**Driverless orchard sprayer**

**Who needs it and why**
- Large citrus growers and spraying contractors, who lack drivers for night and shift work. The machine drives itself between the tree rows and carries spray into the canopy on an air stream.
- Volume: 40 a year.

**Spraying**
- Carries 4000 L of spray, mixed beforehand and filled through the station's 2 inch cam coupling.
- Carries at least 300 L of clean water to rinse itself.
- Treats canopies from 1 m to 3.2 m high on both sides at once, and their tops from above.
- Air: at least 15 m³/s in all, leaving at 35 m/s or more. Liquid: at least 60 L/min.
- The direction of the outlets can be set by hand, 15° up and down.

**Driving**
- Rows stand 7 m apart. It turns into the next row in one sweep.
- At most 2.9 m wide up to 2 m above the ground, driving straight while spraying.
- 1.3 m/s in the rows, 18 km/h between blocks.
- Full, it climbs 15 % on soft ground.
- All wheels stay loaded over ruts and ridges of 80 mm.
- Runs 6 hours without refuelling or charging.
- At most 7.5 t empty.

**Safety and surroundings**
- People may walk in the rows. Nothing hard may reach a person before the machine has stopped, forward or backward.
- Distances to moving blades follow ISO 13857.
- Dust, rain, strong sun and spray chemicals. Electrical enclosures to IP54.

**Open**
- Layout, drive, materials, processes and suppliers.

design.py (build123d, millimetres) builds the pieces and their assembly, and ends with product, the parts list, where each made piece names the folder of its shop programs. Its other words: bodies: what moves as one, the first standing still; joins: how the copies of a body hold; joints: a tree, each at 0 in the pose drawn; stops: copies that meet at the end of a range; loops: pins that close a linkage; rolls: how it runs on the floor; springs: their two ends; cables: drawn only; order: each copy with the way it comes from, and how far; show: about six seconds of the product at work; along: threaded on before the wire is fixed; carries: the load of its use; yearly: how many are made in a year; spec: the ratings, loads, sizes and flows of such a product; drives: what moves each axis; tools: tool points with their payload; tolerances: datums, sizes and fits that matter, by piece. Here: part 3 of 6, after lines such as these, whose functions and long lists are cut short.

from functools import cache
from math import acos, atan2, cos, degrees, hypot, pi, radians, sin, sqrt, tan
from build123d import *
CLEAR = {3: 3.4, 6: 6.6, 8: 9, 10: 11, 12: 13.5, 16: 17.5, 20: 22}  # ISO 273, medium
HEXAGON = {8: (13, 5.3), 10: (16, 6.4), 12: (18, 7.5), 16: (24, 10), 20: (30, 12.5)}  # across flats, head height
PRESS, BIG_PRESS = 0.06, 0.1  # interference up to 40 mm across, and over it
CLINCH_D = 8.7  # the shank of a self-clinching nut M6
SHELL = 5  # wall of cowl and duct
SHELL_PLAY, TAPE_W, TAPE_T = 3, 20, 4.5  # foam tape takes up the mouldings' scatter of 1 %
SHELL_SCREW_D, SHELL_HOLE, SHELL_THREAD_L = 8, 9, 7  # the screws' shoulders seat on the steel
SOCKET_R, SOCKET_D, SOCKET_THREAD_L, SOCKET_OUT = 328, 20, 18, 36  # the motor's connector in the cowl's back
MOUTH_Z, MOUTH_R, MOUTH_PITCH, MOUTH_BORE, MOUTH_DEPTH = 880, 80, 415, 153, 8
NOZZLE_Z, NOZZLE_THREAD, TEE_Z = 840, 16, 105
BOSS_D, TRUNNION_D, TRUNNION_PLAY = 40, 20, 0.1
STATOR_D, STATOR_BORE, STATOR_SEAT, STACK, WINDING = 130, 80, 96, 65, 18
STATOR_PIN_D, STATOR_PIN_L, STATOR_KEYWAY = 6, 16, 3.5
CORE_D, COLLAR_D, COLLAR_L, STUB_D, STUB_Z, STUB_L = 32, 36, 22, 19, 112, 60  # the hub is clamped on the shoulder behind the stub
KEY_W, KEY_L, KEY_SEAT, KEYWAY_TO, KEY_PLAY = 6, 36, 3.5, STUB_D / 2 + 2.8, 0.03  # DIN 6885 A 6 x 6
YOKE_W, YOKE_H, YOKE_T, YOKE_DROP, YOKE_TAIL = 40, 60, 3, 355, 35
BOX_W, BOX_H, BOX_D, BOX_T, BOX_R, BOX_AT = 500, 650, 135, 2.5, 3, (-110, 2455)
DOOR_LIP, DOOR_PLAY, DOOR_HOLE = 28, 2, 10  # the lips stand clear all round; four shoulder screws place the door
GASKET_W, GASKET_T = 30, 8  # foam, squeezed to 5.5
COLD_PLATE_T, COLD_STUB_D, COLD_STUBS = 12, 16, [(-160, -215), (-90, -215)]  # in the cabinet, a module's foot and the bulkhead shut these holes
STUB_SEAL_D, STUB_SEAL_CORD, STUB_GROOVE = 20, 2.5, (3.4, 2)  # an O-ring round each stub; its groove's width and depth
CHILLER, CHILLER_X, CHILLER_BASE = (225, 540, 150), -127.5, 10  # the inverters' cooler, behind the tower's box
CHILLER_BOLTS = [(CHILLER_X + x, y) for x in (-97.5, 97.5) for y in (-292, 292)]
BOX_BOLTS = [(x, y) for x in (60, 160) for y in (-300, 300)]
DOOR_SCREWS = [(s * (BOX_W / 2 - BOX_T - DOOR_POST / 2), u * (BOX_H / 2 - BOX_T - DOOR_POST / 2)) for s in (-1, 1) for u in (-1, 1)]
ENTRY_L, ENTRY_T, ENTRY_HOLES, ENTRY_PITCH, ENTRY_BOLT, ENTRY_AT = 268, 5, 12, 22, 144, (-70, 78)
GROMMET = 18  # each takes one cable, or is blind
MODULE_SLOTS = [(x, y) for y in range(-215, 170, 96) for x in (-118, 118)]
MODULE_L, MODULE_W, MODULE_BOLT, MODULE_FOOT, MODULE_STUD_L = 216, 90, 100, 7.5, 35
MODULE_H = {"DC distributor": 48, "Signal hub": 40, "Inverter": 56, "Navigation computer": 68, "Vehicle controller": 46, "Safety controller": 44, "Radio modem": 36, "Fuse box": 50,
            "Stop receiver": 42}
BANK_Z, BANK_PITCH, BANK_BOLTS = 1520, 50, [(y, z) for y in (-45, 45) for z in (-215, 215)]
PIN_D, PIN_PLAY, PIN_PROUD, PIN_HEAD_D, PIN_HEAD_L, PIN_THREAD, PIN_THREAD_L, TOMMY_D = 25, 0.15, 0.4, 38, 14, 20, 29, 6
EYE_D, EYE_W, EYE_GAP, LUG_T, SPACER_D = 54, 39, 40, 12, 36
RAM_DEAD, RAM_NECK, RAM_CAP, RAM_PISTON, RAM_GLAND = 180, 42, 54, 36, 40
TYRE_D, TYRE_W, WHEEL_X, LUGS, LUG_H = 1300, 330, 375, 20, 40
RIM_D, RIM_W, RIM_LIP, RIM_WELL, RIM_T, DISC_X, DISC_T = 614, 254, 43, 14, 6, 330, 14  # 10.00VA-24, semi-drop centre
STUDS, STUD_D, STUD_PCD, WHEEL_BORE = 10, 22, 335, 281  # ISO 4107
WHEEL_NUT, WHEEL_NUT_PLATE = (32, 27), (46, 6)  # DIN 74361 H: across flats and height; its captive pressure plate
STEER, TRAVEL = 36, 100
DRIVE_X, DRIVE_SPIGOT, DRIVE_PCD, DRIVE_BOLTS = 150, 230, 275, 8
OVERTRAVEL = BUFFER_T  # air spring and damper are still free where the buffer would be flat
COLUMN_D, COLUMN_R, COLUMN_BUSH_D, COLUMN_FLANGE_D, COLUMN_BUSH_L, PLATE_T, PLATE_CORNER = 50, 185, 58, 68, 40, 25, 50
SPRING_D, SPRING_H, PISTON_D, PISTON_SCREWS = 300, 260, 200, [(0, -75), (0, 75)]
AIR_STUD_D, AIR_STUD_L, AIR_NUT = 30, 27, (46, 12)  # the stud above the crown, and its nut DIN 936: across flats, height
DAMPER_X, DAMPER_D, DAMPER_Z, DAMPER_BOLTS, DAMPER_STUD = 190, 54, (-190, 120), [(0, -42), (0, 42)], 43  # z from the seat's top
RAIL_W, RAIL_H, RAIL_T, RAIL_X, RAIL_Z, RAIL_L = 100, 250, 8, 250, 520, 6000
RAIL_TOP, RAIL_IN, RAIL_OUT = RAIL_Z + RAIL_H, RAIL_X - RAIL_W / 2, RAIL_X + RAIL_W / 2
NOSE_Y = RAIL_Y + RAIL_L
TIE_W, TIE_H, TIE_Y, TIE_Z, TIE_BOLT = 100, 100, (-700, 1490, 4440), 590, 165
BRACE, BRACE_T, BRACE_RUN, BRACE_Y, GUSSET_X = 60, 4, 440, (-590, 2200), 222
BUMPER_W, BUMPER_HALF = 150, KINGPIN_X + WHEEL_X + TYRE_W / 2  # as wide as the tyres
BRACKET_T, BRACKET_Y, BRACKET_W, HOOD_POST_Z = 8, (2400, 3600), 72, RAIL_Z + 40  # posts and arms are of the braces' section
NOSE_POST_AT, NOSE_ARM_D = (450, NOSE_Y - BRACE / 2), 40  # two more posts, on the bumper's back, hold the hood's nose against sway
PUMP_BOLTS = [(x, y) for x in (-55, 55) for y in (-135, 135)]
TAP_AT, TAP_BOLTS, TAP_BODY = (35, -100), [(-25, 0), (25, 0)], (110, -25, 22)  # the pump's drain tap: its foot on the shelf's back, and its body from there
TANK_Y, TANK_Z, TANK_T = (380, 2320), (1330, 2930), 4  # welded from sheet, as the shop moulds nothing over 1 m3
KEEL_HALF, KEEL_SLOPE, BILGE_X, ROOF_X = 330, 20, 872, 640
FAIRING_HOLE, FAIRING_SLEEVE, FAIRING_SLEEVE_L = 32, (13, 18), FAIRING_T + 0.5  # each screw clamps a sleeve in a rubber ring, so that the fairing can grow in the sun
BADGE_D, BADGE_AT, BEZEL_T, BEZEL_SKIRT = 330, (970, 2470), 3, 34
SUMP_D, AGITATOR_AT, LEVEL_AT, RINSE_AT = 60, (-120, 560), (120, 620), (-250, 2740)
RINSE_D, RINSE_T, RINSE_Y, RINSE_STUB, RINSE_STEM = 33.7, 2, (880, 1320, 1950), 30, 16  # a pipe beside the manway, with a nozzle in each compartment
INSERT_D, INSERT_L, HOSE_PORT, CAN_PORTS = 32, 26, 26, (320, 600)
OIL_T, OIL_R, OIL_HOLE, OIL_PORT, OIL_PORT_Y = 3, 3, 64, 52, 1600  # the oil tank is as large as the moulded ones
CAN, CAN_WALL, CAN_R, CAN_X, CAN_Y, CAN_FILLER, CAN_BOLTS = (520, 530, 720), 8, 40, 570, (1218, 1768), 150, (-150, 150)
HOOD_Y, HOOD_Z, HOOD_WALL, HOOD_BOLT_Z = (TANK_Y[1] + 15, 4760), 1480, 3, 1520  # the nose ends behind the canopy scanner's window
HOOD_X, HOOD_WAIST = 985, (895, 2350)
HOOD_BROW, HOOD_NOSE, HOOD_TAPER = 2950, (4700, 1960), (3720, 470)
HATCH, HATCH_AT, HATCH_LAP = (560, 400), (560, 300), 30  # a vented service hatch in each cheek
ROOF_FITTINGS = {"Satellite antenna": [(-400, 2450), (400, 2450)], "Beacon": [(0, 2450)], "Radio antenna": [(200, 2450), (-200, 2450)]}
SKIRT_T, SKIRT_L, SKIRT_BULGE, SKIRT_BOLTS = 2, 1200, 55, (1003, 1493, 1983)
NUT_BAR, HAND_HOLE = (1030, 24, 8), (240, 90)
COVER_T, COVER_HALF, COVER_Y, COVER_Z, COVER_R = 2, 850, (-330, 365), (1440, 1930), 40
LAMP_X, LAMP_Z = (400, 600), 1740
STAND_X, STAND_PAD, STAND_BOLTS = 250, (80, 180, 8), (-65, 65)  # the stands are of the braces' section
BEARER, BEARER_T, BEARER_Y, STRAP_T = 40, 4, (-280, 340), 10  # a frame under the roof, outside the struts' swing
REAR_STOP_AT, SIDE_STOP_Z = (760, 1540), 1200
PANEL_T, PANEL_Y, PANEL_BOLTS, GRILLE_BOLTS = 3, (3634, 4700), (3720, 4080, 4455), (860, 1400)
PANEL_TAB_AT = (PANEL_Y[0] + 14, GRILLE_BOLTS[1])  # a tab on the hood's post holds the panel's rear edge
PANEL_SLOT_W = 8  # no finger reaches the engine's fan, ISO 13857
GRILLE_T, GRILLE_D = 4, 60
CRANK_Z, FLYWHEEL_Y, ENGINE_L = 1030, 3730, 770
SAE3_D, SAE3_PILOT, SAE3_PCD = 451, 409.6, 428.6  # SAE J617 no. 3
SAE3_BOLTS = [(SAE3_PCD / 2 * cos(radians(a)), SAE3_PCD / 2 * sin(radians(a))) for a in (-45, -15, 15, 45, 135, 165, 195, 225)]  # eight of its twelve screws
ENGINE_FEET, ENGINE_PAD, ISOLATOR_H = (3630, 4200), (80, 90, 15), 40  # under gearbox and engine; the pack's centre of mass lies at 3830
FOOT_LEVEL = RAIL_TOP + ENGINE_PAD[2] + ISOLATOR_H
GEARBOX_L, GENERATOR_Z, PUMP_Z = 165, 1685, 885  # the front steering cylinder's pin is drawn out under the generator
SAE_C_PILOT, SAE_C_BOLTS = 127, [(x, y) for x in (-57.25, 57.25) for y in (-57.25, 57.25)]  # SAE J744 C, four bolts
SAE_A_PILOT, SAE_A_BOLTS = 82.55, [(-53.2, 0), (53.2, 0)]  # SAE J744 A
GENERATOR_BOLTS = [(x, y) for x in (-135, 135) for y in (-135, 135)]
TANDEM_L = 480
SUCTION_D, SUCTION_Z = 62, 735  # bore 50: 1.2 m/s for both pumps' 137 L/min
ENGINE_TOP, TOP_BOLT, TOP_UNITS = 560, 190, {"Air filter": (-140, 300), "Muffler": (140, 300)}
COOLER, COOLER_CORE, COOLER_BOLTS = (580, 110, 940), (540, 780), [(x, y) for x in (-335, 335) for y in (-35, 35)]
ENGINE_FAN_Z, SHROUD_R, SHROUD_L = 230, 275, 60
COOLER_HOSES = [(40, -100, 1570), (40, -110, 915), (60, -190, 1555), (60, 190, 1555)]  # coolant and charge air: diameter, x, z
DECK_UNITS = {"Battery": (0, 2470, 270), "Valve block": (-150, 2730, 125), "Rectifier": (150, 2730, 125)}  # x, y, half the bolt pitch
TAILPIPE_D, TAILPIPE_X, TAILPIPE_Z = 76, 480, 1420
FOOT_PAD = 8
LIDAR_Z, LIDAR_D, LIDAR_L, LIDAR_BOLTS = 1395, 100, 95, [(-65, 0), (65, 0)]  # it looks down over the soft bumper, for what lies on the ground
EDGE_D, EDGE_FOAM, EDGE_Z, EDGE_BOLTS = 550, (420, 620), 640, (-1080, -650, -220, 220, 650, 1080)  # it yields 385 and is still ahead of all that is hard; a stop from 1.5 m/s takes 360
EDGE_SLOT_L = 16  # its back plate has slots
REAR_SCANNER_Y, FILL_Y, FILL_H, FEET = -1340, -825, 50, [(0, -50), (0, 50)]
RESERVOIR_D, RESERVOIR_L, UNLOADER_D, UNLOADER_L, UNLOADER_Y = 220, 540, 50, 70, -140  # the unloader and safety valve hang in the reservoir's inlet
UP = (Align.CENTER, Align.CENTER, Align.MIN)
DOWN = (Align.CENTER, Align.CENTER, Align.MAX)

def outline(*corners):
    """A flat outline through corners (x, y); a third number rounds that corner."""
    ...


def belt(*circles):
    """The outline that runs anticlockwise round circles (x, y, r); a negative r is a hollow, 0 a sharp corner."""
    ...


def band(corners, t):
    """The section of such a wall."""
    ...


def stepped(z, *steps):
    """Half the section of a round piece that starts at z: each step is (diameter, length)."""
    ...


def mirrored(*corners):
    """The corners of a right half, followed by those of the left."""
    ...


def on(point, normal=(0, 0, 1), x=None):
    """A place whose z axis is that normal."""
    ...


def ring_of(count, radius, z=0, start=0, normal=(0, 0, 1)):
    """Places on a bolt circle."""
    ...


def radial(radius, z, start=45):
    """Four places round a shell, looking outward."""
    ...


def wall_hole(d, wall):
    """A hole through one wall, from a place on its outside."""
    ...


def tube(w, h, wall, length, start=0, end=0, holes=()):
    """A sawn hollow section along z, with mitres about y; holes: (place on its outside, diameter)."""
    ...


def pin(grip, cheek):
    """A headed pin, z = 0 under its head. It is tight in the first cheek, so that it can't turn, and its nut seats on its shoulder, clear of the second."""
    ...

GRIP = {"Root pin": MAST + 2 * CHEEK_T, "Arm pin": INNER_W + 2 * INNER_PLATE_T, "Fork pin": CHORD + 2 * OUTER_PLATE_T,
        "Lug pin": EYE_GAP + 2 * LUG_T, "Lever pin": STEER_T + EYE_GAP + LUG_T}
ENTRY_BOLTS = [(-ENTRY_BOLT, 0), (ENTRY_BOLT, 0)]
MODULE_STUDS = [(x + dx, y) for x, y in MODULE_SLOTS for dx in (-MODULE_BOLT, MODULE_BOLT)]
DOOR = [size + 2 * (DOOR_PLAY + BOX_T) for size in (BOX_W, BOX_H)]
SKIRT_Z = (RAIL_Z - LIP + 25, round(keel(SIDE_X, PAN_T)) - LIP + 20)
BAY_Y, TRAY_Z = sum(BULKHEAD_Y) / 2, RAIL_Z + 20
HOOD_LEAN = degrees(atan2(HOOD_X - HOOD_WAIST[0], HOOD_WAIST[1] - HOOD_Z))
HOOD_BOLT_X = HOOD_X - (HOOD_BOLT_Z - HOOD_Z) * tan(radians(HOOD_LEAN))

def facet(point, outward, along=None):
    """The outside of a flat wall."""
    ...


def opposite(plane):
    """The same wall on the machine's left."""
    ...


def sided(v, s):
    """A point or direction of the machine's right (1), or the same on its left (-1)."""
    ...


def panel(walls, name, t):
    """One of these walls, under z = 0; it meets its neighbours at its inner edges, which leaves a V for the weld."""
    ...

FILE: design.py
@cache
def make_oil_tank_end():
    """Welded in between top and bottom; y is up."""
    x, top = CAN[0] / 2, CAN[2] - OIL_T
    with BuildPart() as p:
        extrude(outline((OIL_T - x, OIL_T, OIL_R), (x, OIL_T), (x, top), (OIL_T - x, top, OIL_R)), OIL_T)
    return p.part


@cache
def make_oil_tank_side():
    """The outboard wall, which closes the tank."""
    with BuildPart() as p:
        Box(CAN[1] - 2 * OIL_T, CAN[2] - 2 * OIL_T, OIL_T, align=UP)
    return p.part


HOOD_SLOPE = Vector(0, HOOD_NOSE[0] - HOOD_BROW, HOOD_NOSE[1] - TANK_Z[1]).normalized()
HOOD = {"Hood roof": facet((0, HOOD_Y[0], TANK_Z[1]), (0, 0, 1), (1, 0, 0)),
        "Hood slope": facet((0, HOOD_BROW, TANK_Z[1]), Vector(1, 0, 0).cross(HOOD_SLOPE), HOOD_SLOPE),
        "Hood nose": facet((0, HOOD_Y[1], HOOD_Z), (0, HOOD_NOSE[1] - HOOD_Z, HOOD_Y[1] - HOOD_NOSE[0])),
        "Hood shoulder": facet((HOOD_WAIST[0], HOOD_Y[0], HOOD_WAIST[1]), (TANK_Z[1] - HOOD_WAIST[1], 0, HOOD_WAIST[0] - ROOF_X)),
        "Hood side": facet((HOOD_X, HOOD_Y[0], HOOD_Z), (HOOD_WAIST[1] - HOOD_Z, 0, HOOD_X - HOOD_WAIST[0])),
        "Hood cheek": facet((HOOD_X, HOOD_TAPER[0], HOOD_Z), (HOOD_Y[1] - HOOD_TAPER[0], HOOD_X - HOOD_TAPER[1], 250)),
        "open end": facet((0, HOOD_Y[0] - HOOD_WALL, 0), (0, -1, 0)), "open floor": facet((0, 0, HOOD_Z - HOOD_WALL), (0, 0, -1), (1, 0, 0))}
HOOD_SCREWS = [on((s * HOOD_BOLT_X, y, HOOD_BOLT_Z), (s * cos(radians(HOOD_LEAN)), 0, sin(radians(HOOD_LEAN)))) for y in BRACKET_Y for s in (1, -1)]
NOSE_OUT, BRACKET_BACK = HOOD["Hood cheek"].z_dir, HOOD_WALL + 0.2 + BRACKET_T
NOSE_ARM_END = HOOD["Hood cheek"].offset(-BRACKET_BACK).intersect(Axis((*NOSE_POST_AT, HOOD_BOLT_Z), (1, 0, 0)))
NOSE_ARM_L, NOSE_ARM_MITRE = NOSE_ARM_END.X - NOSE_POST_AT[0] - BRACE / 2, degrees(acos(NOSE_OUT.X))
NOSE_SCREWS = {s: on(sided(NOSE_ARM_END + NOSE_OUT * BRACKET_BACK, s), sided(NOSE_OUT, s), sided(HOOD["Hood cheek"].x_dir, s)) for s in (1, -1)}


@cache
def make_hood_nose_arm():
    """A round tube from a post on the bumper to the bracket behind the hood's cheek."""
    with BuildPart() as p:
        Cylinder(NOSE_ARM_D / 2, NOSE_ARM_L + NOSE_ARM_D, align=UP)
        Hole(NOSE_ARM_D / 2 - BRACE_T)
        split(bisect_by=Plane((0, 0, NOSE_ARM_L), z_dir=(tan(radians(NOSE_ARM_MITRE)), 0, -1)))
    return p.part


@cache
def make_hood_roof():
    with BuildPart() as p:
        add(panel(HOOD, "Hood roof", HOOD_WALL))
        with Locations(*[(x, y - HOOD_Y[0]) for places in ROOF_FITTINGS.values() for x, y in places]):
            Hole(CLEAR[16] / 2)
    return p.part


@cache
def make_hood_slope():
    """One of two halves."""
    with BuildPart() as p:
        add(panel(HOOD, "Hood slope", HOOD_WALL))
        split(bisect_by=Plane.XZ)
    return p.part


@cache
def make_hood_nose():
    return panel(HOOD, "Hood nose", HOOD_WALL)


@cache
def make_hood_shoulder():
    return panel(HOOD, "Hood shoulder", HOOD_WALL)


@cache
def make_hood_side():
    with BuildPart() as p:
        add(panel(HOOD, "Hood side", HOOD_WALL))
        with Locations(*[HOOD["Hood side"].to_local_coords(at.position) for at in HOOD_SCREWS[::2]]):
            Hole(CLEAR[8] / 2)
    return p.part


HATCH_SCREWS = [(s * (HATCH[0] + HATCH_LAP) / 2, u * HATCH[1] / 3) for s in (-1, 1) for u in (-1, 1)]


@cache
def make_hood_cheek():
    with BuildPart() as p:
        add(panel(HOOD, "Hood cheek", HOOD_WALL))
        with BuildSketch(Pos(*HATCH_AT)):
            RectangleRounded(*HATCH, 30)
            with Locations(*HATCH_SCREWS):
                Circle(CLINCH_D / 2)
        extrude(amount=-HOOD_WALL, mode=Mode.SUBTRACT)
        with Locations(HOOD["Hood cheek"].to_local_coords(NOSE_SCREWS[1].position)):
            Hole(CLEAR[8] / 2)
    return p.part


@cache
def make_hood_hatch():
    """Over the air filter, the fillers and the muffler; its slots let their heat out and no finger in."""
    with BuildPart() as p:
        with BuildSketch():
            RectangleRounded(HATCH[0] + 2 * HATCH_LAP, HATCH[1] + 2 * HATCH_LAP, 40)
            with GridLocations(260, 26, 2, 13):
                SlotOverall(230, 11, mode=Mode.SUBTRACT)
        extrude(amount=HOOD_WALL)
        with Locations(*HATCH_SCREWS):
            Hole(CLEAR[6] / 2)
    return p.part


BEZEL_LINE = [(BADGE_D / 2 + 12, -BEZEL_SKIRT), (BADGE_D / 2 - 12, BEZEL_SKIRT, 8), (128, 40, 8), (112, 24, 8), (46, 30, 8), (26, BEZEL_T, 6), (0, BEZEL_T)]


@cache
def make_side_bezel():
    with BuildPart() as p:
        revolve(Plane.XZ * band(BEZEL_LINE, BEZEL_T), Axis.Z)
        split(bisect_by=Plane.XY)
        Hole(FAIRING_HOLE / 2)
    return p.part


SKIRT_H = SKIRT_Z[1] - SKIRT_Z[0]
SKIRT_FACE = [(SKIRT_BULGE, SKIRT_H - 150), (SKIRT_BULGE - 10, 230)]  # x, z
SKIRT_LEAN = (SKIRT_FACE[0][0] - SKIRT_FACE[1][0]) / (SKIRT_FACE[0][1] - SKIRT_FACE[1][1])
SIDE_STOP = on((SKIRT_FACE[1][0] + SKIRT_LEAN * (SIDE_STOP_Z - SKIRT_Z[0] - SKIRT_FACE[1][1]), 0, SIDE_STOP_Z - SKIRT_Z[0]), (1, 0, -SKIRT_LEAN), (0, 1, 0)) * Pos(0, 0, SKIRT_T)


@cache
def make_side_skirt():
    """Covers a side bay; its flanges lie on x = 0, its middle on y = 0, its lower screws on z = 0."""
    high = SKIRT_H
    line = [(0, high + 18), (0, high - 30, 4), *[(x, z, 4) for x, z in SKIRT_FACE], (0, 40, 4), (0, -25)]
    with BuildPart() as p:
        extrude(Plane.XZ * band(line, SKIRT_T), SKIRT_L / 2, both=True)
        with Locations(*[on((0, y - BAY_Y, z), (1, 0, 0)) for y in SKIRT_BOLTS for z in (0, high)]):
            add(wall_hole(CLEAR[8], SKIRT_T), mode=Mode.SUBTRACT)
        add(SIDE_STOP * wall_hole(CLEAR[16], SKIRT_T), mode=Mode.SUBTRACT)
        with BuildSketch(Plane((SKIRT_BULGE / 2, 0, high - 90), x_dir=(0, 1, 0), z_dir=(120, 0, SKIRT_BULGE))):  # to the filler caps
            with Locations(*[(y - BAY_Y, 0) for y in CAN_Y]):
                RectangleRounded(*HAND_HOLE, 20)
        extrude(amount=2 * SKIRT_T, both=True, mode=Mode.SUBTRACT)
    return p.part


@cache
def make_strut_cover():
    """Roof, rear wall and ends over the rear struts; its top is z = 0."""
    high, edge = COVER_Z[1] - COVER_Z[0], COVER_R + 2 * COVER_T
    with BuildPart() as p:
        line = mirrored((COVER_HALF, -high), (COVER_HALF, 0, COVER_R))
        extrude(Plane.XZ.offset(-COVER_Y[1]) * band(line, COVER_T), COVER_Y[1] - COVER_Y[0] - 8, dir=(0, -1, 0))
        extrude(Plane.YZ * band([(0, 0), (COVER_Y[0], 0, 3), (COVER_Y[0], -high)], COVER_T), COVER_HALF - edge, both=True)
        with BuildSketch(Plane.XZ.offset(-COVER_Y[0])):
            add(outline(*mirrored((COVER_HALF, -high), (COVER_HALF, -edge), (COVER_HALF - edge, -8))))
        extrude(amount=-COVER_T)
        with Locations(*[(s * (COVER_HALF - COVER_T / 2), COVER_Y[0] + COVER_T + 0.2, -high) for s in (-1, 1)]):  # the corners are welded
            Box(COVER_T, 10, high - edge, align=(Align.CENTER, Align.MIN, Align.MIN))
        with Locations(*[(s * STAND_X, y, 0) for s in (-1, 1) for y in STAND_BOLTS]):
            add(wall_hole(CLEAR[8], COVER_T), mode=Mode.SUBTRACT)
        with Locations(*[on((s * x, COVER_Y[0], z - COVER_Z[1]), (0, -1, 0)) for s in (-1, 1) for x, z in (*[(x, LAMP_Z) for x in LAMP_X], REAR_STOP_AT)]):
            add(wall_hole(CLEAR[16], COVER_T), mode=Mode.SUBTRACT)
    return p.part


BEARER_HALF = COVER_HALF - COVER_T - COVER_R - 3


@cache
def make_cover_bearer():
    """Carries the roof out over the struts."""
    return tube(BEARER, BEARER, BEARER_T, 2 * BEARER_HALF)


@cache
def make_cover_strap():
    """Joins the two bearers, and lies on a stand's pad; y = 0 is the axle."""
    with BuildPart() as p:
        with Locations((0, sum(BEARER_Y) / 2)):
            Box(STAND_PAD[0], BEARER_Y[1] - BEARER_Y[0] - BEARER, STRAP_T, align=UP)
        with Locations(*[(0, y) for y in STAND_BOLTS]):
            Hole(CLEAR[8] / 2)
    return p.part


@cache
def make_engine_panel():
    """x runs forward from the rear axle, y up from the ground."""
    (y0, y1), low = PANEL_Y, RAIL_TOP - 70
    with BuildPart() as p:
        with BuildSketch():
            add(outline((y0, low, 10), (NOSE_Y - 15, low, 10), (NOSE_Y - 15, RAIL_TOP + 12, 5), (y1, RAIL_TOP + 12, 10), (y1, HOOD_Z + 40, 10), (y0, HOOD_Z + 40, 10)))
            with Locations((4150, 1180)):
                with GridLocations(70, 0, 9, 1):
                    SlotOverall(380, PANEL_SLOT_W, rotation=70, mode=Mode.SUBTRACT)
        extrude(amount=PANEL_T)
        with Locations(*[(y, RAIL_TOP - 40) for y in PANEL_BOLTS], *[(y1 - 20, z) for z in GRILLE_BOLTS], PANEL_TAB_AT):
            Hole(CLEAR[8] / 2)
    return p.part


@cache
def make_grille():
    """Its front is y = 0, its middle z = 0; the flanges go between the engine panels."""
    high, lidar = GRILLE_BOLTS[1] - GRILLE_BOLTS[0], LIDAR_Z - sum(GRILLE_BOLTS) / 2
    with BuildPart() as p:
        extrude(band(mirrored((RAIL_OUT, -GRILLE_D), (RAIL_OUT, 0, 5)), GRILLE_T), high / 2 + 80, both=True)
        with BuildSketch(Plane.XZ):
            for z in [41 * (k - 7.5) for k in range(16)]:
                land = 90 if z > lidar - LIDAR_D / 2 - 25 else 7.5
                with Locations(*[(s * (272.5 + land) / 2, z) for s in (-1, 1)]):
                    SlotOverall(272.5 - land, 33)
            with Locations((0, lidar)):
                Circle(12)  # for the lidar's plug
                with Locations(*LIDAR_BOLTS):
                    Circle(CLEAR[8] / 2)
        extrude(amount=GRILLE_T, mode=Mode.SUBTRACT)
        with Locations(*[on((s * RAIL_OUT, 20 - GRILLE_D, z), (s, 0, 0)) for s in (-1, 1) for z in (-high / 2, high / 2)]):
            add(wall_hole(CLEAR[8], GRILLE_T), mode=Mode.SUBTRACT)
    return p.part

# ---------------------------------------------------------------- standard parts
def hexagon(flats):
    with BuildSketch() as s:
        RegularPolygon(flats / 2, 6, major_radius=False)
    return s.sketch


@cache
def make_bolt(d, length):
    """ISO 4017."""
    with BuildPart() as p:
        extrude(hexagon(HEXAGON[d][0]), HEXAGON[d][1])
        Cylinder(d / 2, length, align=DOWN)
    return p.part


@cache
def make_cap_screw(d, length):
    """ISO 4762."""
    head, key = {3: (5.5, 2.5), 6: (10, 5)}[d]
    with BuildPart() as p:
        revolve(stepped(-length, (d, length), (head, d)), Axis.Z)
        extrude(Pos(0, 0, d) * hexagon(key), -0.55 * d, mode=Mode.SUBTRACT)
    return p.part


@cache
def make_button_screw():
    """ISO 7380 M6 x 10."""
    with BuildPart() as p:
        revolve(Plane.XZ * outline((0, -10), (3, -10), (3, 0), (5.25, 0), (5.25, 0.5), (4.7, 1.3), (2.2, 3.3), (0, 3.3)), Axis.Z)
    return p.part


SHELL_GRIP = SHELL + SHELL_PLAY


@cache
def make_flange_screw():
    """A flanged button head on a shoulder, so that it doesn't crush the moulding."""
    r, end = SHELL_SCREW_D / 2, -SHELL_GRIP - SHELL_THREAD_L
    with BuildPart() as p:
        revolve(Plane.XZ * outline((0, end), (3, end), (3, -SHELL_GRIP), (r, -SHELL_GRIP), (r, 0), (8, 0), (8, 1.2), (5, 1.2), (2.6, 3.3), (0, 3.3)), Axis.Z)
        extrude(Pos(0, 0, 3.3) * hexagon(4), -2.1, mode=Mode.SUBTRACT)
    return p.part


@cache
def make_dowel(d, length):
    """ISO 8734, m6."""
    with BuildPart() as p:
        Cylinder((d + 0.015) / 2, length, align=UP)
        chamfer(p.edges().filter_by(GeomType.CIRCLE), d / 16)
    return p.part


@cache
def make_grease_nipple():
    """DIN 71412 A M6."""
    with BuildPart() as p:
        revolve(Plane.XZ * outline((0, -6), (3, -6), (3, 3), (2.2, 5), (3.25, 8), (2, 10), (0, 10)), Axis.Z)
        extrude(hexagon(7), 3)
    return p.part


@cache
def make_countersunk_screw():
    """ISO 10642 M10 x 40."""
    with BuildPart() as p:
        revolve(Plane.XZ * outline((0, -40), (5, -40), (5, -6.2), (11.2, 0), (0, 0)), Axis.Z)
        extrude(hexagon(6), -4, mode=Mode.SUBTRACT)
    return p.part


@cache
def make_nut(d, flats, high, collar=0):
    with BuildPart() as p:
        extrude(hexagon(flats), high)
        if collar:
            Cylinder(0.42 * flats, high + collar, align=UP)
        Hole(d / 2)
    return p.part


@cache
def make_wheel_nut():
    with BuildPart() as p:
        Cylinder(WHEEL_NUT_PLATE[0] / 2, WHEEL_NUT_PLATE[1], align=UP)
        extrude(hexagon(WHEEL_NUT[0]), WHEEL_NUT[1])
        Hole(STUD_D / 2)
    return p.part


@cache
def make_clinch_nut():
    with BuildPart() as p:
        revolve(stepped(-0.9, (CLINCH_D, 0.9), (11, 4)), Axis.Z)
        Hole(6 / 2)
    return p.part


@cache
def make_clinch_stud():
    with BuildPart() as p:
        Cylinder(6 / 2, MODULE_STUD_L, align=UP)
        chamfer(p.edges().sort_by(Axis.Z)[-1], 0.6)
    return p.part


@cache
def make_ring(bore, outside, high):
    """A washer, seal, wiper, standoff or bearing ring on z = 0."""
    with BuildPart() as p:
        Cylinder(outside / 2, high, align=UP)
        Hole(bore / 2)
    return p.part


@cache
def make_stub_seal():
    with BuildPart() as p:
        Torus((STUB_SEAL_D + STUB_SEAL_CORD) / 2, STUB_SEAL_CORD / 2)
    return p.part


@cache
def make_grommet(cable_d):
    """It grips one cable of that diameter, or with none is blind."""
    with BuildPart() as p:
        Cylinder(GROMMET / 2, ENTRY_T, align=UP)
        if cable_d:
            Hole(cable_d / 2)
    return p.part


SHOULDER_L = YOKE_W + 0.25


@cache
def make_shoulder_screw():
    """ISO 7379, 20 x 40 with M16."""
    with BuildPart() as p:
        revolve(stepped(-SHOULDER_L - 22, (16, 22), (TRUNNION_D - 0.06, SHOULDER_L), (30, 14)), Axis.Z)
        extrude(Pos(0, 0, 14) * hexagon(10), -8, mode=Mode.SUBTRACT)
    return p.part


@cache
def make_key():
    with BuildPart() as p:
        with BuildSketch():
            SlotOverall(KEY_L, KEY_W + 0.015)  # tight in the shaft
        extrude(amount=KEY_W)
    return p.part


@cache
def make_cable_gland():
    with BuildPart() as p:
        revolve(stepped(-10, (16, 10), (17, 24)), Axis.Z)
        extrude(hexagon(20), 5)
        Hole(10.4 / 2)
    return p.part


@cache
def make_tank_insert():
    """A plug of the tank's own plastic round a brass thread; it is closed at its inner end."""
    with BuildPart() as p:
        Cylinder(INSERT_D / 2, INSERT_L, align=DOWN)
        Cylinder(12 / 2, INSERT_L - 2, align=DOWN, mode=Mode.SUBTRACT)
    return p.part


# ---------------------------------------------------------------- bought units
@cache
def make_stator():
    """z = 0 is the stack's front face."""
    with BuildPart() as p:
        revolve(stepped(-STACK - WINDING, (STATOR_D - 12, WINDING), (STATOR_D + BIG_PRESS, STACK), (STATOR_D - 12, WINDING)), Axis.Z)
        Hole(STATOR_BORE / 2)
        with Locations((0, -STATOR_D / 2, 0)):
            Box(STATOR_PIN_D + 0.05, 2 * STATOR_KEYWAY, STACK, align=DOWN, mode=Mode.SUBTRACT)
    return p.part


@cache
def make_magnet_rotor():
    with BuildPart() as p:
        Cylinder(STATOR_BORE / 2 - 0.8, STACK, align=DOWN)
        Hole(CORE_D / 2)
    return p.part


@cache
def make_motor_plug():
    """A keyed panel socket with its angled plug; the cable leaves along +x."""
    with BuildPart() as p:
        revolve(stepped(-SOCKET_THREAD_L, (SOCKET_D, SOCKET_THREAD_L), (32, 4), (27, SOCKET_OUT + 10)), Axis.Z)
        with Locations((0, 0, SOCKET_OUT)):
            Box(40, 18, 18, align=(Align.MIN, Align.CENTER, Align.CENTER))
    return p.part


@cache
def make_foam_tape(radius):
    """Stuck round a ring, with holes for four screws; the moulding squeezes it by a third."""
    with BuildPart() as p:
        Cylinder(radius + TAPE_T, TAPE_W)
        Hole(radius)
        with Locations(*radial(radius, 0, 0)):
            add(wall_hole(SHELL_HOLE, TAPE_T), mode=Mode.SUBTRACT)
    return p.part


LANCE, NOZZLE_STEM, TEE_STUD = MOUTH_R, 18, 16


@cache
def make_nozzle_holder():
    """An anti-drip body outside the finger, and a lance to the middle of its mouth; +y is the way of the air."""
    with BuildPart() as p:
        revolve(stepped(-LANCE - 10, (14, LANCE + 10 - NOZZLE_STEM), (NOZZLE_THREAD, NOZZLE_STEM), (26, 26)), Axis.Z)
        extrude(Pos(0, 0, 2) * hexagon(30), 8)
        with Locations(on((0, 0, 17), (0, -1, 0))):
            Cylinder(6, 30, align=UP)
            Cylinder(4.2, 30, align=UP, mode=Mode.SUBTRACT)
        with Locations((0, 0, 20)):
            Cylinder(2.5, LANCE + 22, align=DOWN, mode=Mode.SUBTRACT)
        with Locations(on((0, 0, -LANCE), (0, 1, 0))):
            Cylinder(4, 10, align=UP, mode=Mode.SUBTRACT)
    return p.part


@cache
def make_nozzle_tip():
    with BuildPart() as p:
        revolve(Plane.XZ * outline((2, -5), (4, -5), (4, 0), (9, 0), (9, 20), (5, 30), (0.8, 30), (2, 24)), Axis.Z)
    return p.part


@cache
def make_hose_tee():
    """One hose in and three out; +y is the way of the air."""
    with BuildPart() as p:
        Box(54, 22, 24, align=UP)
        Cylinder(4, TEE_STUD, align=DOWN)
        with Locations(*[on((x, 11, 14), (0, -1, 0)) for x in (-17, 0, 17)]):
            Cylinder(4.2, 12, align=UP, mode=Mode.SUBTRACT)
        with Locations(on((0, 0, 14), (1, 0, 0))):
            Cylinder(3, 44, mode=Mode.SUBTRACT)
        with Locations((0, 0, 24)):
            Cylinder(6.2, 12, align=DOWN, mode=Mode.SUBTRACT)
    return p.part


def ram_eye():
    """The eye's pin lies on z, and its neck runs along +x."""
    with BuildPart() as p:
        with BuildSketch():
            Circle(EYE_D / 2)
            Rectangle(RAM_NECK + 1, 36, align=(Align.MIN, Align.CENTER))
            Circle(PIN_D / 2, mode=Mode.SUBTRACT)
        extrude(amount=EYE_W / 2, both=True)
    return p.part


PORT_X = (RAM_CAP + 12, RAM_CAP + 52)


@cache
def make_ram_barrel(bore, barrel, rod, stroke):
    """From its eye along +x, with the load-holding valve block on +y."""
    with BuildPart() as p:
        add(ram_eye())
        revolve(Rot(0, 90, 0) * stepped(RAM_NECK, (barrel, RAM_CAP - RAM_NECK + RAM_PISTON + stroke + RAM_GLAND)), Axis.X)
        with Locations((sum(PORT_X) / 2, 0, 0)):
            Box(70, barrel / 2 + 18, 36, align=(Align.CENTER, Align.MIN, Align.CENTER))
        revolve(Rot(0, 90, 0) * stepped(RAM_CAP, (bore, RAM_PISTON + stroke), (rod + 0.1, RAM_GLAND)), Axis.X, mode=Mode.SUBTRACT)
    return p.part


@cache
def make_ram_rod(bore, barrel, rod, stroke):
    """From its eye along +x, to the piston."""
    length = RAM_DEAD + stroke - RAM_CAP
    with BuildPart() as p:
        add(ram_eye())
        revolve(Rot(0, 90, 0) * stepped(RAM_NECK, (rod, length - RAM_NECK - RAM_PISTON), (bore - 0.1, RAM_PISTON)), Axis.X)
    return p.part


HUB_FACE = DISC_X - DRIVE_X


@cache
def make_hub_drive_case():
    """Piston motor, brake and spindle; z = 0 is the mounting face, +z outboard."""
    with BuildPart() as p:
        revolve(stepped(-250, (150, 60), (190, 150), (DRIVE_SPIGOT, 40), (310, 32), (220, 30), (140, 170)), Axis.Z)
        with Locations((0, 0, -222)):
            Box(196, 100, 56)
        with PolarLocations(DRIVE_PCD / 2, DRIVE_BOLTS, 22.5):
            Cylinder(16 / 2, 32, align=UP, mode=Mode.SUBTRACT)
    return p.part


@cache
def make_hub_drive_hub():
    """Planetary reducer, wheel flange and studs."""
    with BuildPart() as p:
        revolve(stepped(62.2, (262, HUB_FACE - 84.2), (380, 22), (WHEEL_BORE - 0.2, 26), (256, 96), (190, 14)), Axis.Z)
        Cylinder(140.1 / 2, 232.2, align=UP, mode=Mode.SUBTRACT)
        with Locations(*ring_of(STUDS, STUD_PCD / 2, HUB_FACE)):
            Cylinder(STUD_D / 2, 48, align=UP)
    return p.part


DISC_Z = DISC_X - WHEEL_X


@cache
def make_rim():
    """z = 0 is the tyre's middle, +z outboard."""
    r, well, half = RIM_D / 2, RIM_D / 2 - RIM_WELL, RIM_W / 2
    with BuildPart() as p:
        line = [(r + RIM_LIP, -half), (r, -half), (r, -70), (well, -50), (well, 50), (r, 70), (r, half), (r + RIM_LIP, half)]
        revolve(Plane.XZ * band(line, RIM_T), Axis.Z)
        revolve(Plane.XZ * band([(WHEEL_BORE / 2, DISC_Z), (215, DISC_Z, 30), (well - 3, DISC_Z + 50)], DISC_T) & Plane.XZ * outline((0, -200), (well - 2, -200), (well - 2, 200), (0, 200)), Axis.Z)
        with PolarLocations(STUD_PCD / 2, STUDS):
            Hole(13)
    return p.part


@cache
def make_tyre():
    """Lugged traction tread G-2; its axis is z."""
    r, crown, half = RIM_D / 2, TYRE_D / 2, TYRE_W / 2
    both = lambda *corners: [*corners, *[(x, -z, *rest) for x, z, *rest in corners[::-1]]]
    with BuildPart() as lug:
        with BuildSketch(Plane.YZ.offset(500)):
            add(outline((-22, -18), (22, -22), (90, 72, 120), (152, half + 10), (102, half + 10), (48, 84, 120)))
        extrude(amount=200)
        revolve(Plane.YZ * outline(*both((530, half - 45), (crown - LUG_H - 45, half - 45), (crown - LUG_H - 20, half), (crown - 14, half), (crown, 70))), Axis.Z, mode=Mode.INTERSECT)
    with BuildPart() as p:
        revolve(Plane.XZ * outline(*both((r, RIM_W / 2), (r + RIM_LIP + 6, RIM_W / 2), (480, half + 4, 140), (crown - LUG_H - 4, half - 14, 40))), Axis.Z)
        add([one.rotate(Axis.Z, 180 * (k + 0.5) / LUGS, transform=True) for k, one in enumerate([lug.part, lug.part.mirror(Plane.XY)] * LUGS)])
        revolve(Plane.XZ * outline(*both((r - 20, RIM_W / 2 - 22), (r + RIM_LIP, RIM_W / 2 - 22), (470, half - 26), (crown - LUG_H - 28, half - 48))), Axis.Z, mode=Mode.SUBTRACT)
    return p.part


LOBE_L = SPRING_H - TRAVEL - OVERTRAVEL - 2


@cache
def make_air_spring():
    """The rolling-lobe bellows with its top plate and inlet stud; z = 0 is the spring's foot."""
    r, piston, low, top = SPRING_D / 2 - 3, PISTON_D / 2 + 0.1, SPRING_H - LOBE_L, SPRING_H + PLATE_T + AIR_STUD_L
    with BuildPart() as p:
        revolve(Plane.XZ * outline((piston, SPRING_H - 1), (piston, low + 12), (piston + 14, low), (r - 14, low), (r, low + 18), (r, SPRING_H - 40), (r - 8, SPRING_H - 20), (r - 26, SPRING_H - 10),
                                   (piston + 8, SPRING_H - 10), (piston + 8, SPRING_H), (AIR_STUD_D / 2, SPRING_H), (AIR_STUD_D / 2, top), (0, top), (0, top - 3), (6, top - 3), (6, SPRING_H - 1)), Axis.Z)
    return p.part


@cache
def make_air_spring_piston():
    """Its hollow foot goes over the shaft's screws; two screws hold it on the seat."""
    with BuildPart() as p:
        revolve(Plane.XZ * outline((50, 0), (PISTON_D / 2, 0), (PISTON_D / 2, LOBE_L - 6), (PISTON_D / 2 - 6, LOBE_L), (0, LOBE_L), (0, LOBE_L - 8), (PISTON_D / 2 - 8, LOBE_L - 8), (PISTON_D / 2 - 8, 20), (50, 20)), Axis.Z)
        with Locations(*PISTON_SCREWS):
            Cylinder(10 / 2, 18, align=UP, mode=Mode.SUBTRACT)
    return p.part


def footed(length, width, high, bolts, d, pad=FOOT_PAD):
    """The foot plate of a bought unit, with its screw holes, and the block that stands on it."""
    xs, ys = [abs(x) for x, _ in bolts], [abs(y) for _, y in bolts]
    with BuildPart() as p:
        Box(max(length, 2 * max(xs) + 2.6 * d), max(width, 2 * max(ys) + 2.6 * d), pad, align=UP)
        with Locations(*bolts):
            Hole(CLEAR[d] / 2)
        if high:
            Box(length, width, high, align=UP)
            fillet(p.edges().group_by(Axis.Z)[-1], min(8, high / 6))
    return p.part


DAMPER_ROD_D, DAMPER_BORE, DAMPER_GUIDE = 20, 46, 40


@cache
def make_damper_barrel():
    """Its flange lies on z = 0."""
    low, top = DAMPER_Z
    with BuildPart() as p:
        add(footed(DAMPER_D + 8, DAMPER_D + 8, 0, DAMPER_BOLTS, 8))
        revolve(stepped(low, (DAMPER_D, top - low)), Axis.Z)
        revolve(stepped(low + 8, (DAMPER_BORE, top - low - 8 - DAMPER_GUIDE), (DAMPER_ROD_D + 0.1, DAMPER_GUIDE)), Axis.Z, mode=Mode.SUBTRACT)
    return p.part


@cache
def make_damper_rod():
    """It hangs from z = 0, the crown's underside; its piston stands at mid stroke."""
    piston = (sum(DAMPER_Z) + 8 - DAMPER_GUIDE) / 2 - 15 - SPRING_H
    with BuildPart() as p:
        revolve(stepped(piston, (DAMPER_BORE - 0.1, 30), (DAMPER_ROD_D, -piston - 50), (44, 20), (12, DAMPER_STUD)), Axis.Z)
    return p.part


def foot_bar():
    """It rests on a mount on each rail."""
    return footed(2 * RAIL_X + 70, 80, 0, [(-RAIL_X, 0), (RAIL_X, 0)], 12, 12)


@cache
def make_engine():
    """Four cylinders in line, with turbocharger, alternator and air compressor; the origin is the flywheel housing's face on the crank's axis, +y forward."""
    with BuildPart() as p:
        extrude(Plane.XZ.offset(-90) * outline(*mirrored((140, -330, 30), (160, -140), (190, -60, 40), (150, 180, 40), (150, ENGINE_TOP - 90), (230, ENGINE_TOP - 70), (230, ENGINE_TOP, 12))), ENGINE_L - 200, dir=(0, 1, 0))
        with Locations(on((0, 0, 0), (0, 1, 0))):
            Cylinder(SAE3_D / 2, 100, align=UP)
            Cylinder(85, ENGINE_L - 70, align=UP)
            Cylinder(SAE3_PILOT / 2, 12, align=UP, mode=Mode.SUBTRACT)
        with Locations(on((0, ENGINE_L - 115, ENGINE_FAN_Z), (0, 1, 0))):  # fan
            Cylinder(50, 80, align=UP)
            with Locations((0, 0, 70)):
                with PolarLocations(150, 7):
                    Box(220, 110, 5, rotation=(25, 0, 0))
        with Locations(on((215, 330, 300), (0, 1, 0)), on((-205, 520, 110), (0, 1, 0)), on((-205, 240, 140), (0, 1, 0))):
            Cylinder(75, 190)
        add(Pos(0, ENGINE_FEET[1] - FLYWHEEL_Y, FOOT_LEVEL - CRANK_Z) * foot_bar())
        with Locations(*[on((x, 0, z), (0, 1, 0)) for x, z in SAE3_BOLTS]):
            Cylinder(10 / 2, 20, align=UP, mode=Mode.SUBTRACT)
        with Locations(*[(x, y + dy, ENGINE_TOP) for x, y in TOP_UNITS.values() for dy in (-TOP_BOLT, TOP_BOLT)]):
            Cylinder(8 / 2, 20, align=DOWN, mode=Mode.SUBTRACT)
    return p.part


PADS = [(GENERATOR_Z - CRANK_Z, 180, GENERATOR_BOLTS), (PUMP_Z - CRANK_Z, SAE_C_PILOT, SAE_C_BOLTS)]


@cache
def make_splitter_gearbox():
    """z = 0 is its SAE 3 face, +z runs to the rear and +y up."""
    with BuildPart() as p:
        revolve(stepped(-6, (SAE3_PILOT - 0.1, 6), (SAE3_D, 14), (260, 30)), Axis.Z)
        extrude(Pos(0, 0, 40) * belt((0, PADS[1][0], 120), (0, PADS[0][0], 130)), GEARBOX_L - 40)
        with Locations((0, PADS[0][0], GEARBOX_L)):
            Box(310, 310, 30, align=DOWN)
        add(on((0, FOOT_LEVEL - CRANK_Z, FLYWHEEL_Y - ENGINE_FEET[0]), (0, 1, 0), (1, 0, 0)) * foot_bar())
        with Locations(*SAE3_BOLTS):
            add(wall_hole(CLEAR[10], 14), mode=Mode.SUBTRACT)
        for y, pilot, bolts in PADS:
            with Locations((0, y, GEARBOX_L)):
                Cylinder(pilot / 2, 12, align=DOWN, mode=Mode.SUBTRACT)
                with Locations(*bolts):
                    Cylinder(12 / 2, 20, align=DOWN, mode=Mode.SUBTRACT)
    return p.part


def flanged(pilot, bolts, *steps):
    """A machine that is bolted by a flange on z = 0 and centred by a pilot."""
    with BuildPart() as p:
        add(footed(pilot + 14, pilot + 14, 0, bolts, 12, 12))
        revolve(stepped(-9, (pilot - 0.1, 10), *steps), Axis.Z)
    return p.part


@cache
def make_generator():
    with BuildPart() as p:
        add(flanged(180, GENERATOR_BOLTS, (260, 50), (310, 300), (270, 50)))
        with Locations((0, 175, 250)):
            Box(160, 70, 160)
    return p.part


@cache
def make_tandem_pump():
    with BuildPart() as p:
        add(flanged(SAE_C_PILOT, SAE_C_BOLTS, (124, 70), (170, TANDEM_L - 71)))
        with Locations((0, 0, 170), (0, 0, 375)):
            Box(200, 200, 170)
        with Locations((0, 0, TANDEM_L)):
            Cylinder(SAE_A_PILOT / 2, 12, align=DOWN, mode=Mode.SUBTRACT)
            with Locations(*SAE_A_BOLTS):
                Cylinder(12 / 2, 20, align=DOWN, mode=Mode.SUBTRACT)
    return p.part


@cache
def make_auxiliary_pump():
    with BuildPart() as p:
        add(flanged(SAE_A_PILOT, SAE_A_BOLTS, (74, 20)))
        with BuildSketch(Plane.XY.offset(20)):
            RectangleRounded(76, 100, 24)
        extrude(amount=110)
        with Locations((0, SUCTION_Z - SUCTION_D / 2 - 2 - PUMP_Z, 75)):  # the suction elbow, with a branch for the charge pump
            Box(70, PUMP_Z - SUCTION_Z - 10, 70, align=(Align.CENTER, Align.MIN, Align.CENTER))
    return p.part


@cache
def make_isolator():
    with BuildPart() as p:
        revolve(stepped(-12, (12, 12), (75, 4), (66, ISOLATOR_H - 8), (75, 4)), Axis.Z)
        with Locations((0, 0, ISOLATOR_H)):
            Cylinder(12 / 2, 18, align=DOWN, mode=Mode.SUBTRACT)
    return p.part


@cache
def make_canister(d, length, bolt):
    """An air filter, muffler or air reservoir that lies along y on a foot plate."""
    with BuildPart() as p:
        with Locations(on((0, 0, d / 2 + 4), (0, 1, 0))):
            Cylinder(d / 2, length)
        fillet(p.edges().filter_by(GeomType.CIRCLE), 25)
        add(footed(60, length - 20, 0, [(0, -bolt), (0, bolt)], 8))
    return p.part


UNLOADER = on((-RESERVOIR_D / 2 - UNLOADER_L, UNLOADER_Y, RESERVOIR_D / 2 + 4), (-1, 0, 0))


@cache
def make_air_reservoir():
    """The compressor's line ends at the unloader valve, which lets its air go once the reservoir is full."""
    with BuildPart() as p:
        add(make_canister(RESERVOIR_D, RESERVOIR_L, BOX_BOLTS[1][1]))
        with Locations(UNLOADER):
            Cylinder(UNLOADER_D / 2, UNLOADER_L + RESERVOIR_D / 2, align=DOWN)
    return p.part


@cache
def make_muffler():
    """It takes the exhaust through its foot; its tailpipe turns down beside the engine."""
    x, z = TAILPIPE_X - TOP_UNITS["Muffler"][0], 104
    with BuildPart() as p:
        add(make_canister(200, 330, TOP_BOLT))
        with BuildLine() as line:
            FilletPolyline((60, 0, z), (x, 0, z), (x, 0, TAILPIPE_Z - CRANK_Z - ENGINE_TOP), radius=1.5 * TAILPIPE_D)
        with BuildSketch(Plane.YZ.offset(60)):
            with Locations((0, z)):
                Circle(TAILPIPE_D / 2)
                Circle(TAILPIPE_D / 2 - 1.5, mode=Mode.SUBTRACT)
        sweep(path=line.wire())
    return p.part


@cache
def make_cooling_pack():
    """Radiator, charge-air and oil cooler in one frame; the shroud behind them ends in a ring round the engine's fan."""
    (w, high), back, middle = COOLER_CORE, -COOLER[1] / 2, COOLER[2] / 2 + 30
    with BuildPart() as p:
        add(footed(*COOLER, COOLER_BOLTS, 8))
        with Locations((0, back - SHROUD_L / 2, middle)):
            Box(w + 6, SHROUD_L, high + 6)
        with Locations((0, back - SHROUD_L / 2 + 5, middle)):
            Box(w, SHROUD_L + 4, high, mode=Mode.SUBTRACT)
        with Locations((0, -back, middle)):
            Box(w, 16, high, mode=Mode.SUBTRACT)
        with Locations(on((0, back - SHROUD_L + 10, CRANK_Z + ENGINE_FAN_Z - RAIL_TOP), (0, -1, 0))):
            Cylinder(SHROUD_R + 3, SHROUD_L + 10, align=UP)
            Cylinder(SHROUD_R, SHROUD_L + 10, align=UP, mode=Mode.SUBTRACT)
        for d, x, z in COOLER_HOSES:
            with Locations(on((x, back + 10, z - RAIL_TOP), (0, -1, 0))):
                Cylinder(d / 2, SHROUD_L + 30, align=UP)
    return p.part


@cache
def make_deck_unit(name, width, high):
    """Battery, valve block or rectifier, with its terminals or coils on top."""
    half = DECK_UNITS[name][2]
    with BuildPart() as p:
        add(footed(2 * half - 44, width, high, [(-half, 0), (half, 0)], 8))
        with Locations((0, 0, high)):
            with GridLocations(44, width / 2, int((2 * half - 70) // 44) if name == "Valve block" else 2, 2):
                Cylinder(14, 30, align=UP)
    return p.part


PUMP_AXIS = 175


@cache
def make_spray_pump():
    """Six diaphragm heads round a crankcase between two manifolds, with its hydraulic motor; the shaft lies along y."""
    with BuildPart() as p:
        add(footed(110, 240, 0, PUMP_BOLTS, 10, 10))
        Box(70, 110, 60, align=UP)
        with Locations(on((0, 0, PUMP_AXIS), (0, 1, 0), (1, 0, 0))):
            Cylinder(105, 130)
            with Locations(*ring_of(6, 120, 0, 0, (1, 0, 0))):
                Box(104, 104, 60)
            with Locations((0, 0, -75), (0, 0, 75)):
                Torus(105, 26)
            with Locations((0, 0, 60)):
                Cylinder(52, 190, align=UP)
    return p.part


@cache
def make_suction_filter():
    with BuildPart() as p:
        add(footed(120, 80, 0, [(-TIE_BOLT, 0), (TIE_BOLT, 0)], 8))
        revolve(stepped(FOOT_PAD, (140, 60), (156, 26), (128, 130)), Axis.Z)
    return p.part


@cache
def make_valve_bank():
    """Regulator, flowmeter and a solenoid valve for each head, in a row along y."""
    with BuildPart() as p:
        add(footed(60, 8 * BANK_PITCH, 70, BANK_BOLTS, 8))
        with Locations((0, 0, 70)):
            with GridLocations(0, BANK_PITCH, 1, 8):
                Cylinder(19, 55, align=UP)
    return p.part


@cache
def make_module(name):
    """A sealed inverter or controller, cooled through its foot, with two rows of sockets on its face."""
    high = MODULE_H[name]
    with BuildPart() as p:
        add(footed(MODULE_L - 40, MODULE_W, high, [(-MODULE_BOLT, 0), (MODULE_BOLT, 0)], 6, MODULE_FOOT))
        with Locations((0, -18, high), (0, 18, high)):
            Box(150, 22, 10, align=UP)
    return p.part


@cache
def make_cold_plate():
    """It lies under all the modules of the tower's box; its two stubs plug through the box's back into the cooler."""
    (x, y0), (_, y1) = MODULE_SLOTS[1], MODULE_SLOTS[-1]
    with BuildPart() as p:
        with Locations((0, (y0 + y1) / 2)):
            Box(2 * x + MODULE_L, y1 - y0 + MODULE_W, COLD_PLATE_T, align=UP)
        with Locations(*MODULE_STUDS):
            Hole(CLEAR[6] / 2)
        with Locations(*COLD_STUBS):
            Cylinder(COLD_STUB_D / 2, BOX_T + CHILLER_BASE + 10, align=DOWN)
            add(make_ring(STUB_SEAL_D - 0.4, STUB_SEAL_D - 0.4 + 2 * STUB_GROOVE[0], STUB_GROOVE[1]), mode=Mode.SUBTRACT)
    return p.part


@cache
def make_inverter_cooler():
    """It hangs under z = 0: pump and header tank at its ends, a core between them, and two fans whose air leaves at its open sides."""
    w, length, deep = CHILLER
    with BuildPart() as p:
        with Locations((CHILLER_X, 0)):
            Box(w, 2 * CHILLER_BOLTS[1][1] + 26, CHILLER_BASE, align=DOWN)
            with Locations((0, length / 2 - 30), (0, 30 - length / 2)):
                Box(w - 20, 60, deep - 30, align=DOWN)
            with Locations((0, 0, 80 - deep)):
                Box(w - 20, length - 120, 80, align=DOWN)
            with Locations(*[(0, y, -deep) for y in (-105, 105)]):
                Cylinder(95, 24, align=UP, mode=Mode.SUBTRACT)
                Cylinder(35, 24, align=UP)
                with PolarLocations(62, 7):
                    Box(60, 36, 12, align=UP)
        with Locations(*COLD_STUBS):
            Box(40, 100, 35, align=DOWN)
            Cylinder((COLD_STUB_D + 0.1) / 2, CHILLER_BASE + 12, align=DOWN, mode=Mode.SUBTRACT)
        with Locations(*CHILLER_BOLTS):
            Hole(6 / 2)
    return p.part


@cache
def make_door_gasket():
    """z = 0 is the door's inner face; the box's rim sinks into it."""
    w, h = [size - 2 * BOX_T for size in DOOR]
    with BuildPart() as p:
        Box(w, h, GASKET_T, align=UP)
        fillet(p.edges().group_by(Axis.Z)[0], BOX_R)
        Box(w - 2 * GASKET_W, h - 2 * GASKET_W, GASKET_T, align=UP, mode=Mode.SUBTRACT)
        with Locations(*DOOR_SCREWS):
            Hole(DOOR_HOLE / 2)
    return p.part


ENTRY_XS = [(k - (ENTRY_HOLES - 1) / 2) * ENTRY_PITCH for k in range(ENTRY_HOLES)]


@cache
def make_cable_entry(rows):
    with BuildPart() as p:
        add(footed(ENTRY_L + 14, len(rows) * ENTRY_PITCH + 14, 0, ENTRY_BOLTS, 6, ENTRY_T))
        with Locations(*[(x, y) for x in ENTRY_XS for y in rows]):
            Hole(GROMMET / 2)
    return p.part


@cache
def make_laser_scanner():
    with BuildPart() as p:
        add(footed(70, 70, 90, FEET, 8))
        revolve(Plane.XZ * outline((0, 88), (34, 88), (40, 140), (40, 152, 6), (0, 152)), Axis.Z)
    return p.part


@cache
def make_stop_button():
    with BuildPart() as p:
        add(footed(72, 68, 62, FEET, 8))
        revolve(Plane.XZ * outline((0, 60), (14, 60), (14, 80), (22, 80), (22, 96, 10), (0, 96)), Axis.Z)
    return p.part


@cache
def make_safety_edge():
    """A soft bumper: contact strips in a block of foam on a back plate. Its screws lie on y = 0, and +y is up."""
    low, top = [z - EDGE_Z for z in EDGE_FOAM]
    with BuildPart() as p:
        extrude(outline(*mirrored((BUMPER_HALF, low), (BUMPER_HALF, 14))), FOOT_PAD)
        with BuildSketch():
            with Locations(*[(x, 0) for x in EDGE_BOLTS]):
                SlotOverall(EDGE_SLOT_L, CLEAR[8])
        extrude(amount=FOOT_PAD, mode=Mode.SUBTRACT)
        extrude(Plane.YZ * outline((low, 1), (top, 1), (top, EDGE_D, 60), (low, EDGE_D, 60)), BUMPER_HALF, both=True)
    return p.part


@cache
def make_obstacle_lidar():
    """Its dome sees the half space about +z; the plug is in its back."""
    with BuildPart() as p:
        add(footed(LIDAR_D, LIDAR_D, 0, LIDAR_BOLTS, 8))
        revolve(Plane.XZ * outline((0, 1), (LIDAR_D / 2, 1), (LIDAR_D / 2, LIDAR_L - 40), (40, LIDAR_L - 40), (40, LIDAR_L, 36), (0, LIDAR_L)), Axis.Z)
    return p.part


@cache
def make_stud_fitting(d, high, edge):
    """An antenna, beacon, lamp or button on a hollow M16 stud."""
    with BuildPart() as p:
        revolve(Plane.XZ * outline((0, 4), (4.5, 4), (4.5, -18), (8, -18), (8, 0), (d / 2, 0), (d / 2, high, edge), (0, high)), Axis.Z)
    return p.part


@cache
def make_tank_plug(bore, d, high, passage, spigot=16):
    """A manway, filler neck, outlet or sensor whose flange is welded over a tank's opening."""
    with BuildPart() as p:
        revolve(stepped(-spigot, (bore, spigot), (d, high)), Axis.Z)
        chamfer(p.edges().group_by(Axis.Z)[-1], min(high / 3, (d - passage) / 6))
        if passage:
            Hole(passage / 2)
    return p.part


@cache
def make_fill_coupling():
    """A cam coupling with ball valve and dust cap, on a foot; it points along -x."""
    with BuildPart() as p:
        add(footed(50, 60, FILL_H, FEET, 8))
        with Locations(on((40, 0, FILL_H), (-1, 0, 0))):
            add(revolve(stepped(0, (76, 120), (63, 40), (82, 45)), Axis.Z, mode=Mode.PRIVATE))
        with Locations((-20, 0, FILL_H + 36)):
            Box(150, 24, 12, align=(Align.MAX, Align.CENTER, Align.MIN))
    return p.part


@cache
def make_drain_tap():
    """A ball valve on a bracket; +y is up, and its lever points outboard."""
    x, y, z = TAP_BODY
    with BuildPart() as p:
        add(footed(80, 24, 0, TAP_BOLTS, 8))
        with Locations((35, 0, 0)):
            Box(x - 35, 24, FOOT_PAD, align=(Align.MIN, Align.CENTER, Align.MIN))
        with Locations(on((x, y, z), (0, 1, 0))):
            Cylinder(z, 70)
            Cylinder(12, 110)
        with Locations(Pos(x, y, 2 * z - 4) * Rot(0, 0, -35)):
            Cylinder(12, 18, align=UP)
            with Locations((0, 0, 10)):
                Box(75, 18, 8, align=(Align.MIN, Align.CENTER, Align.MIN))
    return p.part


@cache
def make_rinse_nozzle():
    """Its stem is welded into the pipe; the slotted ball turns under the water's push."""
    with BuildPart() as p:
        revolve(stepped(-2 * RINSE_T, (RINSE_STEM, 2 * RINSE_T + 16), (26, 30), (40, 36)), Axis.Z)
        fillet(p.edges().group_by(Axis.Z)[-1], 15)
        with Locations((0, 0, -2 * RINSE_T)):
            Cylinder(6, 72, align=UP, mode=Mode.SUBTRACT)
        with Locations((0, 0, 64)):
            Box(3, 40, 16, mode=Mode.SUBTRACT)
    return p.part


@cache
def make_agitator():
    """Its flange is welded under the keel; its jet, along +y, sweeps the tank's bottom."""
    with BuildPart() as p:
        revolve(stepped(-80, (SUMP_D, 80), (SUMP_D + 24, 6), (44, 34)), Axis.Z)
        with Locations((0, 0, -55)):
            Cylinder(13, 100, align=UP, mode=Mode.SUBTRACT)
        with Locations(on((0, 0, -45), (0, 1, 0))):
            Cylinder(6, SUMP_D, align=UP, mode=Mode.SUBTRACT)
    return p.part


# ---------------------------------------------------------------- how it goes together
X, Y, Z = Vector(1, 0, 0), Vector(0, 1, 0), Vector(0, 0, 1)
AT, BODIES, JOINS, JOINTS, LOOPS, STOPS, DRIVES, SPRINGS, WHEELS, CABLES, BARRELS = {}, {"frame": []}, [], [], [], [], [], [], [], [], {}
PLATES, PASSES = [], {}  # the cable entry plates; the diameter of the cable at each of its corners


def xyz(v):
    return [round(c, 4) for c in v]


def upright(x, y, z):
    """The place of a plate that stands across the machine, with its first face at y and the rest behind it."""
    return Pos(x, y, z) * Rot(90, 0, 0)

class Group:
    """Pieces that are put together in one frame; each is placed, given its body and joins, and entered in the order."""

    def __init__(self, name, frame=Location(), body="frame"):
        self.name, self.frame, self.body, self.steps = name, frame, body, []

    def point(self, p):
        return xyz((self.frame * Pos(Vector(p))).position)

    def way(self, v):
        return xyz((Vector(self.point(Vector(v) * 1000)) - self.frame.position).normalized())

    def place(self, piece, at, body=None):
        AT.setdefault(piece, []).append(self.frame * at)
        BODIES.setdefault(body or self.body, []).append(copy := f"{piece}-{len(AT[piece])}")
        return copy

    def step(self, copies, way, travel, then=None):
        how = {"path": [xyz(Vector(self.way(way)) * travel), xyz(then)]} if then else {"from": self.way(way), "travel": travel}
        self.steps.append({"put": copies, **(how if self.steps else {})})

    def put(self, piece, *places, way=None, travel=120, then=None, to=(), by="weld", body=None):
        """Copies come in along way, or along their own z; then: a second move on their way out; to: the copies that each is joined to."""
        steps = {}
        for at in places:
            copy = self.place(piece, at, body)
            steps.setdefault(tuple(xyz(way or Plane(at).z_dir)), []).append(copy)
            JOINS.extend([copy, other, by] for other in ([to] if isinstance(to, str) else to))
        for v, copies in steps.items():
            self.step(copies, v, travel, then)
        copies = [copy for copies in steps.values() for copy in copies]
        return copies if len(copies) > 1 else copies[0]

    def pair(self, piece, walls, t, to=()):
        """A flat wall on the right, and the same one turned over on the left."""
        return [self.put(piece, walls[piece].location, to=to), self.put(piece, opposite(walls[piece]).offset(-t).location * Rot(0, 180, 0), way=opposite(walls[piece]).z_dir, to=to)]

    def unit(self, way, travel, *parts, then=None):
        """The parts (piece, place, body) of one bought unit, in one step."""
        self.step(copies := [self.place(*part) for part in parts], way, travel, then)
        return copies

    def take(self, group, way, travel, then=None):
        self.steps.append({"group": group.name, "steps": group.steps})
        self.step(["@" + group.name], way, travel, then)

    def aside(self, name, at=Location(), body=None):
        return Group(f"{self.name} {name}", self.frame * at, body or self.body)

    def bolted(self, piece, at, bolts, screw="Bolt M8x16", pad=FOOT_PAD, way=None, travel=400):
        """A unit, and the screws through its foot."""
        copy = self.put(piece, at, way=way, travel=travel)
        self.put(screw, *[at * Pos(x, y, pad) for x, y in bolts], travel=30)
        return copy

    def joint(self, name, kind, parent, body, at, axis, limits=None, **more):
        JOINTS.append({"name": name, "type": kind, "on": parent, "moves": body, "at": self.point(at), "axis": self.way(axis), **({"range": list(limits)} if limits else {}), **more})

    def pinned(self, pin, at, axis, body, cheek):
        """A pin through a fork whose middle is at that point, pressed into the cheek under its head, and its nut."""
        half = axis * GRIP[pin] / 2
        self.put(pin, on(Vector(at) + half, axis), travel=GRIP[pin] + 40, to=cheek, by="press", body=body)
        self.put("Lock nut M20", on(Vector(at) - half - axis * PIN_PROUD, -axis), travel=35, body=body)

    def ram(self, kind, size, name, base, tip, axis, parent, child, way, then=None):
        """A hydraulic cylinder from a pin on one body to a pin on another."""
        along, out = (Vector(tip) - Vector(base)).normalized(), (Vector(tip) - Vector(base)).length - RAM_DEAD - size[3]
        barrel, rod = f"{name} barrel", f"{name} rod"
        copies = self.unit(way, 70 if then else 300, (f"{kind} barrel", on(base, axis, along), barrel), (f"{kind} rod", on(tip, axis, -along), rod), then=then)
        self.joint(barrel, "hinge", parent, barrel, base, axis)
        self.joint(rod, "slide", barrel, rod, tip, along, (round(-out, 1), round(size[3] - out, 1)))
        BARRELS[name] = self.frame * on(base, axis, along) * Pos(0, size[1] / 2 + 18)
        LOOPS.append({"between": [rod, child], "at": self.point(tip), "axis": self.way(axis)})
        return copies
